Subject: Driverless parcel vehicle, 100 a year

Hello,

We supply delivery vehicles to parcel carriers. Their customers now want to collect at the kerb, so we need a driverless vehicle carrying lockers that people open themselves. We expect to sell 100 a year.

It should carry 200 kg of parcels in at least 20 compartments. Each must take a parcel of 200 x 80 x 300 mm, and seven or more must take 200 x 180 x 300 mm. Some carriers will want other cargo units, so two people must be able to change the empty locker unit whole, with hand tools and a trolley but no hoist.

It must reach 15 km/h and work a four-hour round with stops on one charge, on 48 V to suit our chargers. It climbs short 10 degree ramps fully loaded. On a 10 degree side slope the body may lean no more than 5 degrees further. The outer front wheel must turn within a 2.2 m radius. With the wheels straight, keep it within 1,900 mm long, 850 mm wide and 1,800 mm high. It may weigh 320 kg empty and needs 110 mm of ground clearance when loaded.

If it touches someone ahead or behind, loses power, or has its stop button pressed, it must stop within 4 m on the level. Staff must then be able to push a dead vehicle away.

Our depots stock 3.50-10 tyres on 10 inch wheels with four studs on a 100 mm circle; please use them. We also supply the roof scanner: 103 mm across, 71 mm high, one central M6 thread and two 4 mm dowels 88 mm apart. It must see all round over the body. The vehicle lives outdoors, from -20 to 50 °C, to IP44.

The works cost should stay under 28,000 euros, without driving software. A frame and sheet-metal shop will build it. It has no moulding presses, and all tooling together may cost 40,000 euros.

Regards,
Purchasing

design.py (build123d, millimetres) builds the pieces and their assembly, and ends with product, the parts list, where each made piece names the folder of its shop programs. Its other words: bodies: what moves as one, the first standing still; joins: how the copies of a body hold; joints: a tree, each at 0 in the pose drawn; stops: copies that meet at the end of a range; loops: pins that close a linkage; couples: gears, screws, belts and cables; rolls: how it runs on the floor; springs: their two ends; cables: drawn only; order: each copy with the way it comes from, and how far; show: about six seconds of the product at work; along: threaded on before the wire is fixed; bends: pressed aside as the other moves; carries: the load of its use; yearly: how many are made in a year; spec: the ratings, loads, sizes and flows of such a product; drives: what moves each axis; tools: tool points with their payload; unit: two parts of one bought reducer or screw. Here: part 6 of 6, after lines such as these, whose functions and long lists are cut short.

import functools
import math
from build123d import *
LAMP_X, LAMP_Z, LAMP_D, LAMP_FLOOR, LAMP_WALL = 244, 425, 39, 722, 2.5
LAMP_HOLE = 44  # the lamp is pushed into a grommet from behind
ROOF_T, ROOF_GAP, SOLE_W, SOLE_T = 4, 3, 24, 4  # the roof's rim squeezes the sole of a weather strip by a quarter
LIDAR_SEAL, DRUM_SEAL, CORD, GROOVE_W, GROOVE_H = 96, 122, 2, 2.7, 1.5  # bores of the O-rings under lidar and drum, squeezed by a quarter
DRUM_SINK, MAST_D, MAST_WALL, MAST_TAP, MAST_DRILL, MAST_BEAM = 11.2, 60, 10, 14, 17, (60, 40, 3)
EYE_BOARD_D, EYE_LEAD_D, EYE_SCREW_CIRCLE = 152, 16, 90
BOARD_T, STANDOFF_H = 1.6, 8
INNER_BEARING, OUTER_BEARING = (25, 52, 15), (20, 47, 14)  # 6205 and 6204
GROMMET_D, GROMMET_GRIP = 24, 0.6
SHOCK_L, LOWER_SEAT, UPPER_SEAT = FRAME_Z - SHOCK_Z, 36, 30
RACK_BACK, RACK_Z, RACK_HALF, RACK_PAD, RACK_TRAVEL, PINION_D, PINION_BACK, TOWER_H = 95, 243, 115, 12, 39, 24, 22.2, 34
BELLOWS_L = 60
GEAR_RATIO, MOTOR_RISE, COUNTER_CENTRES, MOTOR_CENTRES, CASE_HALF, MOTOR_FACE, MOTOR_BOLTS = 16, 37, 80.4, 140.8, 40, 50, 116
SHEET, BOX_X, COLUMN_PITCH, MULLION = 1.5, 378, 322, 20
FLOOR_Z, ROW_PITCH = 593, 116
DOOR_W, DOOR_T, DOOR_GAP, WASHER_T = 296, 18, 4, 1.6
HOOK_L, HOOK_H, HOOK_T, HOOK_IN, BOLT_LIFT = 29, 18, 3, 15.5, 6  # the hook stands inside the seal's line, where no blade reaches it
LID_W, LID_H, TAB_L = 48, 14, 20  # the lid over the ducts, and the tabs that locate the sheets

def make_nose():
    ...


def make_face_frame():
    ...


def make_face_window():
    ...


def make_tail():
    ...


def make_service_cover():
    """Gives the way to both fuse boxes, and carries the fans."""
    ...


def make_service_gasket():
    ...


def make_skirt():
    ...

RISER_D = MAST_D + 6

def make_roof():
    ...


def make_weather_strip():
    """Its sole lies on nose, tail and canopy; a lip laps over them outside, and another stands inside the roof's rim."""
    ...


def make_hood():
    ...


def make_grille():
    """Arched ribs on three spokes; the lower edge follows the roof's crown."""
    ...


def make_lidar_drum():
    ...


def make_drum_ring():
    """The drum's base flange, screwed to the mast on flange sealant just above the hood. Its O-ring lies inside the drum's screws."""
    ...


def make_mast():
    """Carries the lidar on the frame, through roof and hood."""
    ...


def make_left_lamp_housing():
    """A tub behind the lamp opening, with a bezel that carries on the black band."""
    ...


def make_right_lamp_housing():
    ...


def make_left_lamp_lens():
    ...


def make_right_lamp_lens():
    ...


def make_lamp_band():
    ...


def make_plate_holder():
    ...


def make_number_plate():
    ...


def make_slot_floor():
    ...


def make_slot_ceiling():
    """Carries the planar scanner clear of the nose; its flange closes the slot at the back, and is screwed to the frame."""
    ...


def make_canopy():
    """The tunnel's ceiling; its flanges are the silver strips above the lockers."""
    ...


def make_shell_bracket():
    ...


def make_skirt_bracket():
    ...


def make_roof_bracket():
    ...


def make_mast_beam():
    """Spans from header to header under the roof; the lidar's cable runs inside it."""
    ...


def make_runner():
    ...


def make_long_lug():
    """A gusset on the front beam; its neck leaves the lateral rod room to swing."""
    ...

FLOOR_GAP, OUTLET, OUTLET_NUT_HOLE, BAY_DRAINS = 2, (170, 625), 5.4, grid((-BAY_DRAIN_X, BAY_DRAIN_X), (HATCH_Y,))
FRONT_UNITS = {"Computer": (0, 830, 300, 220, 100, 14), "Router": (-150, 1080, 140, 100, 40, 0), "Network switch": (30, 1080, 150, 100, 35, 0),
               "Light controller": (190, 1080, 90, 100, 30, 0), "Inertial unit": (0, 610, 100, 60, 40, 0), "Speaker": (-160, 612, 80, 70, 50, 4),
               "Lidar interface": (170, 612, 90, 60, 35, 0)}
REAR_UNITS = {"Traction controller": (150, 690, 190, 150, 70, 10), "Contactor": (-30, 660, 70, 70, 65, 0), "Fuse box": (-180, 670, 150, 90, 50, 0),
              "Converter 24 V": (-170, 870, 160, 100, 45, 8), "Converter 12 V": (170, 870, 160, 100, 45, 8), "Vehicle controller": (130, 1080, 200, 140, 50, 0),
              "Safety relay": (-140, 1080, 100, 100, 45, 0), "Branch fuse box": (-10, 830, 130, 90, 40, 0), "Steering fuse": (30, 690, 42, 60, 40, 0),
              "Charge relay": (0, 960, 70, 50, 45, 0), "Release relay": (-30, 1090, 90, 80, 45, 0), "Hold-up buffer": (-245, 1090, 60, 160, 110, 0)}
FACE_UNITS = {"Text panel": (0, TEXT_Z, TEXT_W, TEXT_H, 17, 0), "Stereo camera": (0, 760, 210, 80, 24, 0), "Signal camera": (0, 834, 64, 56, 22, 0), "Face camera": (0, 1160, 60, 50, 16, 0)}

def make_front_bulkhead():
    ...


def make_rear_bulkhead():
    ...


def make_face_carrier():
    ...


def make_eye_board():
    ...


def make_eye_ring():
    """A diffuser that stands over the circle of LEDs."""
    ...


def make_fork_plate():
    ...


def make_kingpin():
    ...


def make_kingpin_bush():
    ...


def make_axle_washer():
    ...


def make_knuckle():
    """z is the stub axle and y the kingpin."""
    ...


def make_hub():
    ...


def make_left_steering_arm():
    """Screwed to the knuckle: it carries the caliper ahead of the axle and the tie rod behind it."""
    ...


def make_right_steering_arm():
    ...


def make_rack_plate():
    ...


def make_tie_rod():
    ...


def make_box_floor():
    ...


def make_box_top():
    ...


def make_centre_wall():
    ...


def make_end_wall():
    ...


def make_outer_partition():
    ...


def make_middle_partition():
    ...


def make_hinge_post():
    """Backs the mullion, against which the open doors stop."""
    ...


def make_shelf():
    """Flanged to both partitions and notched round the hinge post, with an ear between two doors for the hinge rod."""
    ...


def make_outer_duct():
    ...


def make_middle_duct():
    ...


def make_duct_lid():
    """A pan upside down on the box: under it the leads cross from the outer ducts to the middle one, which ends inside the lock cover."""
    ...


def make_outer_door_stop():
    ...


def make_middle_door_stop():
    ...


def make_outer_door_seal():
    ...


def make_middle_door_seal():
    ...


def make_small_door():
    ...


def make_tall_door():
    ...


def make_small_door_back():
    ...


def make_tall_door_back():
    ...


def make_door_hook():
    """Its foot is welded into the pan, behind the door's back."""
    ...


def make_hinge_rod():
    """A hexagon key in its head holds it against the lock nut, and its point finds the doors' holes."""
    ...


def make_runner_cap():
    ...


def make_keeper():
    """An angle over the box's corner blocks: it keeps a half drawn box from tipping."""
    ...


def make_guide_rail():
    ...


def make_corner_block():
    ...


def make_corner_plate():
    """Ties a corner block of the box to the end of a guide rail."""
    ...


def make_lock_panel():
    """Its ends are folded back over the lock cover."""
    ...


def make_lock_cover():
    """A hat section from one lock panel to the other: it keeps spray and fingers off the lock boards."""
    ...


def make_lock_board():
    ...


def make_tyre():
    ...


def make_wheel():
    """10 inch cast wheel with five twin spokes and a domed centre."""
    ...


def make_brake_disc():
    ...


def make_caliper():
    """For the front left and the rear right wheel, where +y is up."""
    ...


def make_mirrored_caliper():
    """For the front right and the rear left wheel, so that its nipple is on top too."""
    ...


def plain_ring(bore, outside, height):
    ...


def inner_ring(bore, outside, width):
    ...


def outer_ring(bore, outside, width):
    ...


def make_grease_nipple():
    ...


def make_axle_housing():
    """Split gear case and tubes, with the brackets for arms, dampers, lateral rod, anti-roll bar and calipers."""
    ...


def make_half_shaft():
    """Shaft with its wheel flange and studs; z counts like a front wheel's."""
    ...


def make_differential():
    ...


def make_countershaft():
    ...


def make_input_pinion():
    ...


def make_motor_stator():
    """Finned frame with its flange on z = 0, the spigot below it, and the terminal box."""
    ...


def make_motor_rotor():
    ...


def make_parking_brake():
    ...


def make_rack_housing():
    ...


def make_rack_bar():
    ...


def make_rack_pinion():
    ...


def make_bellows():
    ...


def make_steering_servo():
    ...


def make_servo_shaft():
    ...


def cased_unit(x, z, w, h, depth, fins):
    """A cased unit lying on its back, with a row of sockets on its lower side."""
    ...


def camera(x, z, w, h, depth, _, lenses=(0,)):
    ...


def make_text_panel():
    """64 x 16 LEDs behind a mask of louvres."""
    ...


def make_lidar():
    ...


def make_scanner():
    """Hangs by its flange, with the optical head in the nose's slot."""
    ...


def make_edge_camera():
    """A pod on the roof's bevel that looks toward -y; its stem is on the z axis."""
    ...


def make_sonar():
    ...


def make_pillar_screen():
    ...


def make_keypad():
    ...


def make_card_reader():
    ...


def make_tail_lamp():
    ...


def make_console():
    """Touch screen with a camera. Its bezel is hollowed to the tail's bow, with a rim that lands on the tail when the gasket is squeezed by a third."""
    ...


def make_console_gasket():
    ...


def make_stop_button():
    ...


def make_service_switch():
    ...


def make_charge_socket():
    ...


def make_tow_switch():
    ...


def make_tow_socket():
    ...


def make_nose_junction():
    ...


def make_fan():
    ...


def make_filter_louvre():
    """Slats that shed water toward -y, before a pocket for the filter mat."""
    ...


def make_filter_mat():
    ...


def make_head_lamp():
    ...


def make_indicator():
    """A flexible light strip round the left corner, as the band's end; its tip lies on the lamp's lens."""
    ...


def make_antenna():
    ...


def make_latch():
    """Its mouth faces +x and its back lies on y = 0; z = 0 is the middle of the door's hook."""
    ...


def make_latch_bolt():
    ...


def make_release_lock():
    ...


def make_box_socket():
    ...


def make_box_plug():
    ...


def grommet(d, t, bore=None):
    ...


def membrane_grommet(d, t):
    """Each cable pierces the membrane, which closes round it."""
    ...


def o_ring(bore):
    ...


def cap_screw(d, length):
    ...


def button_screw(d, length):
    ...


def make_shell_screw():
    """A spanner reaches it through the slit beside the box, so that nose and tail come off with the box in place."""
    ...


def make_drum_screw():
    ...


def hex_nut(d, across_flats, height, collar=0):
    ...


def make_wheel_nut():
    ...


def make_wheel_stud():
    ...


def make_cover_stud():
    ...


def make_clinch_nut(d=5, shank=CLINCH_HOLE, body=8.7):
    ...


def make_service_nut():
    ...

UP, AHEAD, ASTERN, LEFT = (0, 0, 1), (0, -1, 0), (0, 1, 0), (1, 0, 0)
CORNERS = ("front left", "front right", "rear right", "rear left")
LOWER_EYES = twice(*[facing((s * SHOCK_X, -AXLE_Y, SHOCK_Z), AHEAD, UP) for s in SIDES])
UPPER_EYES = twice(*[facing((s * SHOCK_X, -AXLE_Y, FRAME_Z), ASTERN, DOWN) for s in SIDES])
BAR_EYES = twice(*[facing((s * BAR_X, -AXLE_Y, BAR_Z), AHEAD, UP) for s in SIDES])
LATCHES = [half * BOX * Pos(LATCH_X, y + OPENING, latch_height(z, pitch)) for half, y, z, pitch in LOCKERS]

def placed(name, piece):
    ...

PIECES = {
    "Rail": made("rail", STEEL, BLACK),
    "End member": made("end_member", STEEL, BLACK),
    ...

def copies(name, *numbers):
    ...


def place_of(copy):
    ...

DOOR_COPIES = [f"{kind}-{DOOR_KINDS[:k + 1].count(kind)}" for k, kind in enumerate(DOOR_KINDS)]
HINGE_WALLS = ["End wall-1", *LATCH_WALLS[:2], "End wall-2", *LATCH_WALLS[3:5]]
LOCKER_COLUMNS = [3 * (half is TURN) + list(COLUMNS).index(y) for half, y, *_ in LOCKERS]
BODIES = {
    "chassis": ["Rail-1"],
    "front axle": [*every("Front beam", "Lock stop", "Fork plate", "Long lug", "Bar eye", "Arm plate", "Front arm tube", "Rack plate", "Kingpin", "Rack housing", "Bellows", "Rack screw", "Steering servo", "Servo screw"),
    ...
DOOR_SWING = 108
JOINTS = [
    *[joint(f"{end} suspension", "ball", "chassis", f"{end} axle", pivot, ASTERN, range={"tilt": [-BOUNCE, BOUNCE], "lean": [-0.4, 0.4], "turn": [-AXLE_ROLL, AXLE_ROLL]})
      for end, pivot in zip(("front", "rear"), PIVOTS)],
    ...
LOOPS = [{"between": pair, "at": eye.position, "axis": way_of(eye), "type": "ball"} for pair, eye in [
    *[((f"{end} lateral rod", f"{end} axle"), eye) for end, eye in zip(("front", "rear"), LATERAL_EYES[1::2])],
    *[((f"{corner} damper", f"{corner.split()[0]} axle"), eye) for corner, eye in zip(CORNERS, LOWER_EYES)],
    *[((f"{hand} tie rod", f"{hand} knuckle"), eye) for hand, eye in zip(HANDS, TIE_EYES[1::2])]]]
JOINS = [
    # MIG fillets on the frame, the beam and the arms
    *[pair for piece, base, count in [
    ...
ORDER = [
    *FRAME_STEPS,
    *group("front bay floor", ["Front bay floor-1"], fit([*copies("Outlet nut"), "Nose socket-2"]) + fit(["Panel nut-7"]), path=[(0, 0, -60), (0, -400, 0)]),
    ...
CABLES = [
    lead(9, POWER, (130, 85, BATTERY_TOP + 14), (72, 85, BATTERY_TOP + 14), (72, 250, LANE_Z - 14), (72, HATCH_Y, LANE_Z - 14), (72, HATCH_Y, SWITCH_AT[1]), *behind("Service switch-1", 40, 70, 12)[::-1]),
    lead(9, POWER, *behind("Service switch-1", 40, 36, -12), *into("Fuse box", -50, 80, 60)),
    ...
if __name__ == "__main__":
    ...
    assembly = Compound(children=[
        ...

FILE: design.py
        *placed("Fork plate", make_fork_plate()),  # Fork plate
        *placed("Long lug", make_long_lug()),  # Long lug
        *placed("Rack plate", make_rack_plate()),  # Rack plate
        *placed("Knuckle", make_knuckle()),  # Knuckle
        *placed("Grease nipple", make_grease_nipple()),  # Grease nipple
        *placed("Kingpin bush", make_kingpin_bush()),  # Kingpin bush
        *placed("Kingpin", make_kingpin()),  # Kingpin
        *placed("Axle washer", make_axle_washer()),  # Axle washer
        *placed("Axle nut", hex_nut(12, 18, 10.8, 3.6)),  # Axle nut
        *placed("Left steering arm", make_left_steering_arm()),  # Left steering arm
        *placed("Right steering arm", make_right_steering_arm()),  # Right steering arm
        *placed("Knuckle screw", button_screw(8, 25)),  # Knuckle screw
        *placed("Hub", make_hub()),  # Hub
        *placed("Inboard bearing inner ring", inner_ring(*INNER_BEARING)),  # Inboard bearing inner ring
        *placed("Inboard bearing outer ring", outer_ring(*INNER_BEARING)),  # Inboard bearing outer ring
        *placed("Outboard bearing inner ring", inner_ring(*OUTER_BEARING)),  # Outboard bearing inner ring
        *placed("Outboard bearing outer ring", outer_ring(*OUTER_BEARING)),  # Outboard bearing outer ring
        *placed("Wheel stud", make_wheel_stud()),  # Wheel stud
        *placed("Rack housing", make_rack_housing()),  # Rack housing
        *placed("Rack bar", make_rack_bar()),  # Rack bar
        *placed("Rack pinion", make_rack_pinion()),  # Rack pinion
        *placed("Bellows", make_bellows()),  # Bellows
        *placed("Rack screw", cap_screw(8, 16)),  # Rack screw
        *placed("Steering servo", make_steering_servo()),  # Steering servo
        *placed("Servo shaft", make_servo_shaft()),  # Servo shaft
        *placed("Servo screw", cap_screw(5, 16)),  # Servo screw
        *placed("Tie rod", make_tie_rod()),  # Tie rod
        *placed("Tie screw", cap_screw(10, 45)),  # Tie screw
        *placed("Axle housing", make_axle_housing()),  # Axle housing
        *placed("Half shaft", make_half_shaft()),  # Half shaft
        *placed("Differential", make_differential()),  # Differential
        *placed("Countershaft", make_countershaft()),  # Countershaft
        *placed("Input pinion", make_input_pinion()),  # Input pinion
        *placed("Motor stator", make_motor_stator()),  # Motor stator
        *placed("Motor rotor", make_motor_rotor()),  # Motor rotor
        *placed("Parking brake", make_parking_brake()),  # Parking brake
        *placed("Motor screw", cap_screw(8, 20)),  # Motor screw
        *placed("Brake disc", make_brake_disc()),  # Brake disc
        *placed("Caliper", make_caliper()),  # Caliper
        *placed("Mirrored caliper", make_mirrored_caliper()),  # Mirrored caliper
        *placed("Caliper screw", cap_screw(8, 25)),  # Caliper screw
        *placed("Wheel", make_wheel()),  # Wheel
        *placed("Tyre", make_tyre()),  # Tyre
        *placed("Wheel nut", make_wheel_nut()),  # Wheel nut
        *placed("Front bulkhead", make_front_bulkhead()),  # Front bulkhead
        *placed("Rear bulkhead", make_rear_bulkhead()),  # Rear bulkhead
        *placed("Bulkhead screw", button_screw(5, 16)),  # Bulkhead screw
        *placed("Guide rail", make_guide_rail()),  # Guide rail
        *placed("Guide screw", button_screw(5, 12)),  # Guide screw
        *placed("Keeper", make_keeper()),  # Keeper
        *placed("Keeper screw", button_screw(5, 16)),  # Keeper screw
        *placed("Computer", cased_unit(*FRONT_UNITS["Computer"])),  # Computer
        *placed("Router", cased_unit(*FRONT_UNITS["Router"])),  # Router
        *placed("Network switch", cased_unit(*FRONT_UNITS["Network switch"])),  # Network switch
        *placed("Light controller", cased_unit(*FRONT_UNITS["Light controller"])),  # Light controller
        *placed("Inertial unit", cased_unit(*FRONT_UNITS["Inertial unit"])),  # Inertial unit
        *placed("Speaker", cased_unit(*FRONT_UNITS["Speaker"])),  # Speaker
        *placed("Lidar interface", cased_unit(*FRONT_UNITS["Lidar interface"])),  # Lidar interface
        *placed("Traction controller", cased_unit(*REAR_UNITS["Traction controller"])),  # Traction controller
        *placed("Contactor", cased_unit(*REAR_UNITS["Contactor"])),  # Contactor
        *placed("Fuse box", cased_unit(*REAR_UNITS["Fuse box"])),  # Fuse box
        *placed("Branch fuse box", cased_unit(*REAR_UNITS["Branch fuse box"])),  # Branch fuse box
        *placed("Converter 24 V", cased_unit(*REAR_UNITS["Converter 24 V"])),  # Converter 24 V
        *placed("Converter 12 V", cased_unit(*REAR_UNITS["Converter 12 V"])),  # Converter 12 V
        *placed("Vehicle controller", cased_unit(*REAR_UNITS["Vehicle controller"])),  # Vehicle controller
        *placed("Safety relay", cased_unit(*REAR_UNITS["Safety relay"])),  # Safety relay
        *placed("Steering fuse", cased_unit(*REAR_UNITS["Steering fuse"])),  # Steering fuse
        *placed("Charge relay", cased_unit(*REAR_UNITS["Charge relay"])),  # Charge relay
        *placed("Release relay", cased_unit(*REAR_UNITS["Release relay"])),  # Release relay
        *placed("Hold-up buffer", cased_unit(*REAR_UNITS["Hold-up buffer"])),  # Hold-up buffer
        *placed("Text panel", make_text_panel()),  # Text panel
        *placed("Stereo camera", camera(*FACE_UNITS["Stereo camera"], lenses=(-60, 60))),  # Stereo camera
        *placed("Signal camera", camera(*FACE_UNITS["Signal camera"])),  # Signal camera
        *placed("Face camera", camera(*FACE_UNITS["Face camera"])),  # Face camera
        *placed("Front bay screw", button_screw(5, 12)),  # Front bay screw
        *placed("Carrier screw", button_screw(5, 8)),  # Carrier screw
        *placed("Rear bay screw", button_screw(5, 12)),  # Rear bay screw
        *placed("Face carrier", make_face_carrier()),  # Face carrier
        *placed("Carrier nut", make_clinch_nut()),  # Carrier nut
        *placed("Face screw", button_screw(5, 12)),  # Face screw
        *placed("Eye standoff", plain_ring(3, 4.2, STANDOFF_H)),  # Eye standoff
        *placed("Eye grommet", grommet(EYE_LEAD_D, SHEET)),  # Eye grommet
        *placed("Eye board", make_eye_board()),  # Eye board
        *placed("Eye ring", make_eye_ring()),  # Eye ring
        *placed("Eye screw", button_screw(3, 6)),  # Eye screw
        *placed("Canopy", make_canopy()),  # Canopy
        *placed("Canopy screw", button_screw(5, 16)),  # Canopy screw
        *placed("Antenna", make_antenna()),  # Antenna
        *placed("Mast beam", make_mast_beam()),  # Mast beam
        *placed("Mast", make_mast()),  # Mast
        *placed("Beam grommet", membrane_grommet(GROMMET_D, MAST_BEAM[2])),  # Beam grommet
        *placed("Beam screw", button_screw(5, 16)),  # Beam screw
        *placed("Box floor", make_box_floor()),  # Box floor
        *placed("Box top", make_box_top()),  # Box top
        *placed("Centre wall", make_centre_wall()),  # Centre wall
        *placed("End wall", make_end_wall()),  # End wall
        *placed("Outer partition", make_outer_partition()),  # Outer partition
        *placed("Middle partition", make_middle_partition()),  # Middle partition
        *placed("Shelf", make_shelf()),  # Shelf
        *placed("Outer duct", make_outer_duct()),  # Outer duct
        *placed("Middle duct", make_middle_duct()),  # Middle duct
        *placed("Duct grommet", grommet(GROMMET_D, SHEET)),  # Duct grommet
        *placed("Duct lid", make_duct_lid()),  # Duct lid
        *placed("Lid standoff", plain_ring(3, 4.2, LID_H)),  # Lid standoff
        *placed("Lid screw", button_screw(3, 6)),  # Lid screw
        *placed("Outer door stop", make_outer_door_stop()),  # Outer door stop
        *placed("Middle door stop", make_middle_door_stop()),  # Middle door stop
        *placed("Outer door seal", make_outer_door_seal()),  # Outer door seal
        *placed("Middle door seal", make_middle_door_seal()),  # Middle door seal
        *placed("Small door", make_small_door()),  # Small door
        *placed("Tall door", make_tall_door()),  # Tall door
        *placed("Small door back", make_small_door_back()),  # Small door back
        *placed("Tall door back", make_tall_door_back()),  # Tall door back
        *placed("Door hook", make_door_hook()),  # Door hook
        *placed("Hinge post", make_hinge_post()),  # Hinge post
        *placed("Door washer", plain_ring(6.4, 12, WASHER_T)),  # Door washer
        *placed("Hinge rod", make_hinge_rod()),  # Hinge rod
        *placed("Hinge nut", hex_nut(6, 10, 5.2, 1.8)),  # Hinge nut
        *placed("Latch", make_latch()),  # Latch
        *placed("Latch bolt", make_latch_bolt()),  # Latch bolt
        *placed("Latch screw", button_screw(5, 25)),  # Latch screw
        *placed("Latch nut", make_clinch_nut()),  # Latch nut
        *placed("Runner", make_runner()),  # Runner
        *placed("Runner cap", make_runner_cap()),  # Runner cap
        *placed("Corner block", make_corner_block()),  # Corner block
        *placed("Corner plate", make_corner_plate()),  # Corner plate
        *placed("Corner screw", button_screw(6, 16)),  # Corner screw
        *placed("Lock panel", make_lock_panel()),  # Lock panel
        *placed("Release lock", make_release_lock()),  # Release lock
        *placed("Lock standoff", plain_ring(3, 4.2, STANDOFF_H)),  # Lock standoff
        *placed("Lock board", make_lock_board()),  # Lock board
        *placed("Lock cover", make_lock_cover()),  # Lock cover
        *placed("Cover stud", make_cover_stud()),  # Cover stud
        *placed("Cover nut", hex_nut(4, 7, 3.2, 1.8)),  # Cover nut
        *placed("Cover grommet", grommet(GROMMET_D, SHEET)),  # Cover grommet
        *placed("Lock board screw", button_screw(3, 6)),  # Lock board screw
        *placed("Nose", make_nose()),  # Nose
        *placed("Face frame", make_face_frame()),  # Face frame
        *placed("Face window", make_face_window()),  # Face window
        *placed("Left lamp housing", make_left_lamp_housing()),  # Left lamp housing
        *placed("Right lamp housing", make_right_lamp_housing()),  # Right lamp housing
        *placed("Left lamp lens", make_left_lamp_lens()),  # Left lamp lens
        *placed("Right lamp lens", make_right_lamp_lens()),  # Right lamp lens
        *placed("Tail", make_tail()),  # Tail
        *placed("Roof", make_roof()),  # Roof
        *placed("Hood", make_hood()),  # Hood
        *placed("Lamp band", make_lamp_band()),  # Lamp band
        *placed("Plate holder", make_plate_holder()),  # Plate holder
        *placed("Number plate", make_number_plate()),  # Number plate
        *placed("Head lamp", make_head_lamp()),  # Head lamp
        *placed("Lamp grommet", grommet(LAMP_HOLE, LAMP_WALL)),  # Lamp grommet
        *placed("Indicator", make_indicator()),  # Indicator
        *placed("Slot floor", make_slot_floor()),  # Slot floor
        *placed("Slot ceiling", make_slot_ceiling()),  # Slot ceiling
        *placed("Ceiling screw", button_screw(5, 12)),  # Ceiling screw
        *placed("Scanner", make_scanner()),  # Scanner
        *placed("Scanner screw", button_screw(5, 12)),  # Scanner screw
        *placed("Nose sonar", make_sonar()),  # Nose sonar
        *placed("Nose junction", make_nose_junction()),  # Nose junction
        *placed("Nose socket", make_box_socket()),  # Nose socket
        *placed("Nose plug", make_box_plug()),  # Nose plug
        *placed("Skirt sonar", make_sonar()),  # Skirt sonar
        *placed("Tail sonar", make_sonar()),  # Tail sonar
        *placed("Pillar screen", make_pillar_screen()),  # Pillar screen
        *placed("Keypad", make_keypad()),  # Keypad
        *placed("Card reader", make_card_reader()),  # Card reader
        *placed("Tail lamp", make_tail_lamp()),  # Tail lamp
        *placed("Console", make_console()),  # Console
        *placed("Console gasket", make_console_gasket()),  # Console gasket
        *placed("Stop button", make_stop_button()),  # Stop button
        *placed("Service switch", make_service_switch()),  # Service switch
        *placed("Charge socket", make_charge_socket()),  # Charge socket
        *placed("Tow switch", make_tow_switch()),  # Tow switch
        *placed("Tow socket", make_tow_socket()),  # Tow socket
        *placed("Console nut", hex_nut(4, 7, 3.2, 1.8)),  # Console nut
        *placed("Switch nut", hex_nut(22, 27, 6)),  # Switch nut
        *placed("Socket nut", hex_nut(40, 46, 6)),  # Socket nut
        *placed("Panel nut", hex_nut(16, 20, 4)),  # Panel nut
        *placed("Service cover", make_service_cover()),  # Service cover
        *placed("Service gasket", make_service_gasket()),  # Service gasket
        *placed("Service nut", make_service_nut()),  # Service nut
        *placed("Service screw", button_screw(5, 16)),  # Service screw
        *placed("Filter louvre", make_filter_louvre()),  # Filter louvre
        *placed("Filter mat", make_filter_mat()),  # Filter mat
        *placed("Outlet screw", button_screw(4, 10)),  # Outlet screw
        *placed("Outlet nut", make_clinch_nut(4, OUTLET_NUT_HOLE, 7.9)),  # Outlet nut
        *placed("Fan", make_fan()),  # Fan
        *placed("Fan screw", button_screw(4, 40)),  # Fan screw
        *placed("Fan nut", hex_nut(4, 7, 3.2, 1.8)),  # Fan nut
        *placed("Shell bracket", make_shell_bracket()),  # Shell bracket
        *placed("Shell nut", make_clinch_nut()),  # Shell nut
        *placed("Shell screw", make_shell_screw()),  # Shell screw
        *placed("Skirt", make_skirt()),  # Skirt
        *placed("Skirt bracket", make_skirt_bracket()),  # Skirt bracket
        *placed("Skirt nut", make_clinch_nut()),  # Skirt nut
        *placed("Skirt screw", button_screw(5, 8)),  # Skirt screw
        *placed("Roof bracket", make_roof_bracket()),  # Roof bracket
        *placed("Roof nut", make_clinch_nut()),  # Roof nut
        *placed("Roof screw", button_screw(5, 8)),  # Roof screw
        *placed("Weather strip", make_weather_strip()),  # Weather strip
        *placed("Roof grommet", grommet(RISER_D, ROOF_T - GROMMET_GRIP, MAST_D - GROMMET_GRIP)),  # Roof grommet
        *placed("Edge camera", make_edge_camera()),  # Edge camera
        *placed("Grille", make_grille()),  # Grille
        *placed("Lidar drum", make_lidar_drum()),  # Lidar drum
        *placed("Drum ring", make_drum_ring()),  # Drum ring
        *placed("Drum seal", o_ring(DRUM_SEAL)),  # Drum seal
        *placed("Lidar seal", o_ring(LIDAR_SEAL)),  # Lidar seal
        *placed("Mast screw", cap_screw(5, 20)),  # Mast screw
        *placed("Drum screw", make_drum_screw()),  # Drum screw
        *placed("Lidar", make_lidar()),  # Lidar
        *placed("Lidar screw", cap_screw(6, 25)),  # Lidar screw
    ])

OPENED = (3, 6, 8)
product = {
    "name": "Autonomous parcel delivery robot vehicle",
    "yearly": 100,
    "pieces": PIECES,
    "bodies": BODIES,
    "joins": JOINS,
    "joints": JOINTS,
    "loops": LOOPS,
    "stops": [{"joint": f"door {n}", "at": DOOR_SWING, "between": [copy, HINGE_WALLS[column]]} for n, (copy, column) in enumerate(zip(DOOR_COPIES, LOCKER_COLUMNS), 1)],
    "couples": [
        {"follows": "rear right wheel", "drive": "rear left wheel", "ratio": 1, "between": ["Half shaft-1", "Differential-1"], "unit": True},  # the differential lets them differ in bends
        {"follows": "countershaft", "drive": "rear left wheel", "ratio": -math.sqrt(GEAR_RATIO), "between": ["Countershaft-1", "Differential-1"], "unit": True},
        {"follows": "motor rotor", "drive": "countershaft", "ratio": -math.sqrt(GEAR_RATIO), "between": ["Input pinion-1", "Countershaft-1"], "unit": True},
        {"follows": "steering pinion", "drive": "steering", "ratio": 360 / (math.pi * PINION_D), "between": ["Rack pinion-1", "Rack bar-1"], "unit": True},
    ],
    "springs": [{"copy": f"Road spring-{n}", "from": [f"{corner} damper", (low * Pos(LOWER_SEAT, 0)).position], "to": [f"{corner} damper rod", (high * Pos(UPPER_SEAT, 0)).position]}
                for n, (corner, low, high) in enumerate(zip(CORNERS, LOWER_EYES, UPPER_EYES), 1)]
    + [{"copy": copy, "from": ["front axle", place_of(copy).position], "to": ["rack", (place_of(copy) * Pos(0, 0, BELLOWS_L)).position]} for copy in copies("Bellows")]  # they only stretch with the rack
    + [{"copy": copy, "from": ["chassis", place_of(copy).position], "to": [f"{end} axle", eye.position]}
       for copy, end, eye in zip(copies("Roll bar"), ("front", "rear"), BAR_EYES[::2])],  # both arms bear on the axle, and the bar twists only when it rolls
    "bends": [list(pair) for pair in zip(copies("Bump stop"), copies("Damper"))],
    "drives": [
        {"joint": "rear left wheel", "by": ["Motor stator-1", "Motor rotor-1"], "rated": 72, "peak": 220, "speed": 1100, "brake": True},  # 4.8 N m x 16, shared by both rear wheels
        {"joint": "steering", "by": ["Steering servo-1", "Servo shaft-1"], "rated": 1200, "peak": 3000, "speed": 40, "brake": True},
        *[{"joint": f"latch {n}", "by": [f"Latch-{n}", f"Latch bolt-{n}"], "rated": 25, "peak": 30, "speed": 60} for n in range(1, len(LATCHES) + 1)],
    ],
    "tools": [{"on": "Box floor-1", "at": [0, 0, FLOOR_Z + SHEET], "payload_kg": 200}],
    "rolls": {"along": AHEAD, "wheels": [[f"{corner} wheel", f"Tyre-{n}"] for n, corner in enumerate(CORNERS, 1)]},
    "carries": [{"on": ["Box floor-1", *copies("Shelf")], "newtons": 2000}],
    "cables": CABLES,
    "order": ORDER,
    "show": [
        {"light": True, "seconds": 0.3},
        {"move": {"roll": 900}, "seconds": 1.6},
        {"move": {"steering": RACK_TRAVEL}, "seconds": 0.6},
        {"move": {"steering": -RACK_TRAVEL}, "seconds": 0.9},
        {"move": {"steering": 0}, "seconds": 0.5},
        {"move": {f"latch {n}": BOLT_LIFT for n in OPENED}, "seconds": 0.2},
        {"move": {f"door {n}": 100 for n in OPENED}, "seconds": 1.2},
        {"move": {f"door {n}": 0 for n in OPENED}, "seconds": 1},
        {"move": {f"latch {n}": 0 for n in OPENED}, "seconds": 0.2},
    ],
    # Laden and at full speed all the way, a charge lasts 2.6 hours, or 39 km.
    "spec": {"grams": 250000, "size": [760, 1700, 1600], "volts": 48, "watts": 450, "run_hours": 4, "ip": 44, "use": "vehicle, outdoor", "celsius": [-20, 50]},  # mass and mean draw are estimates
}
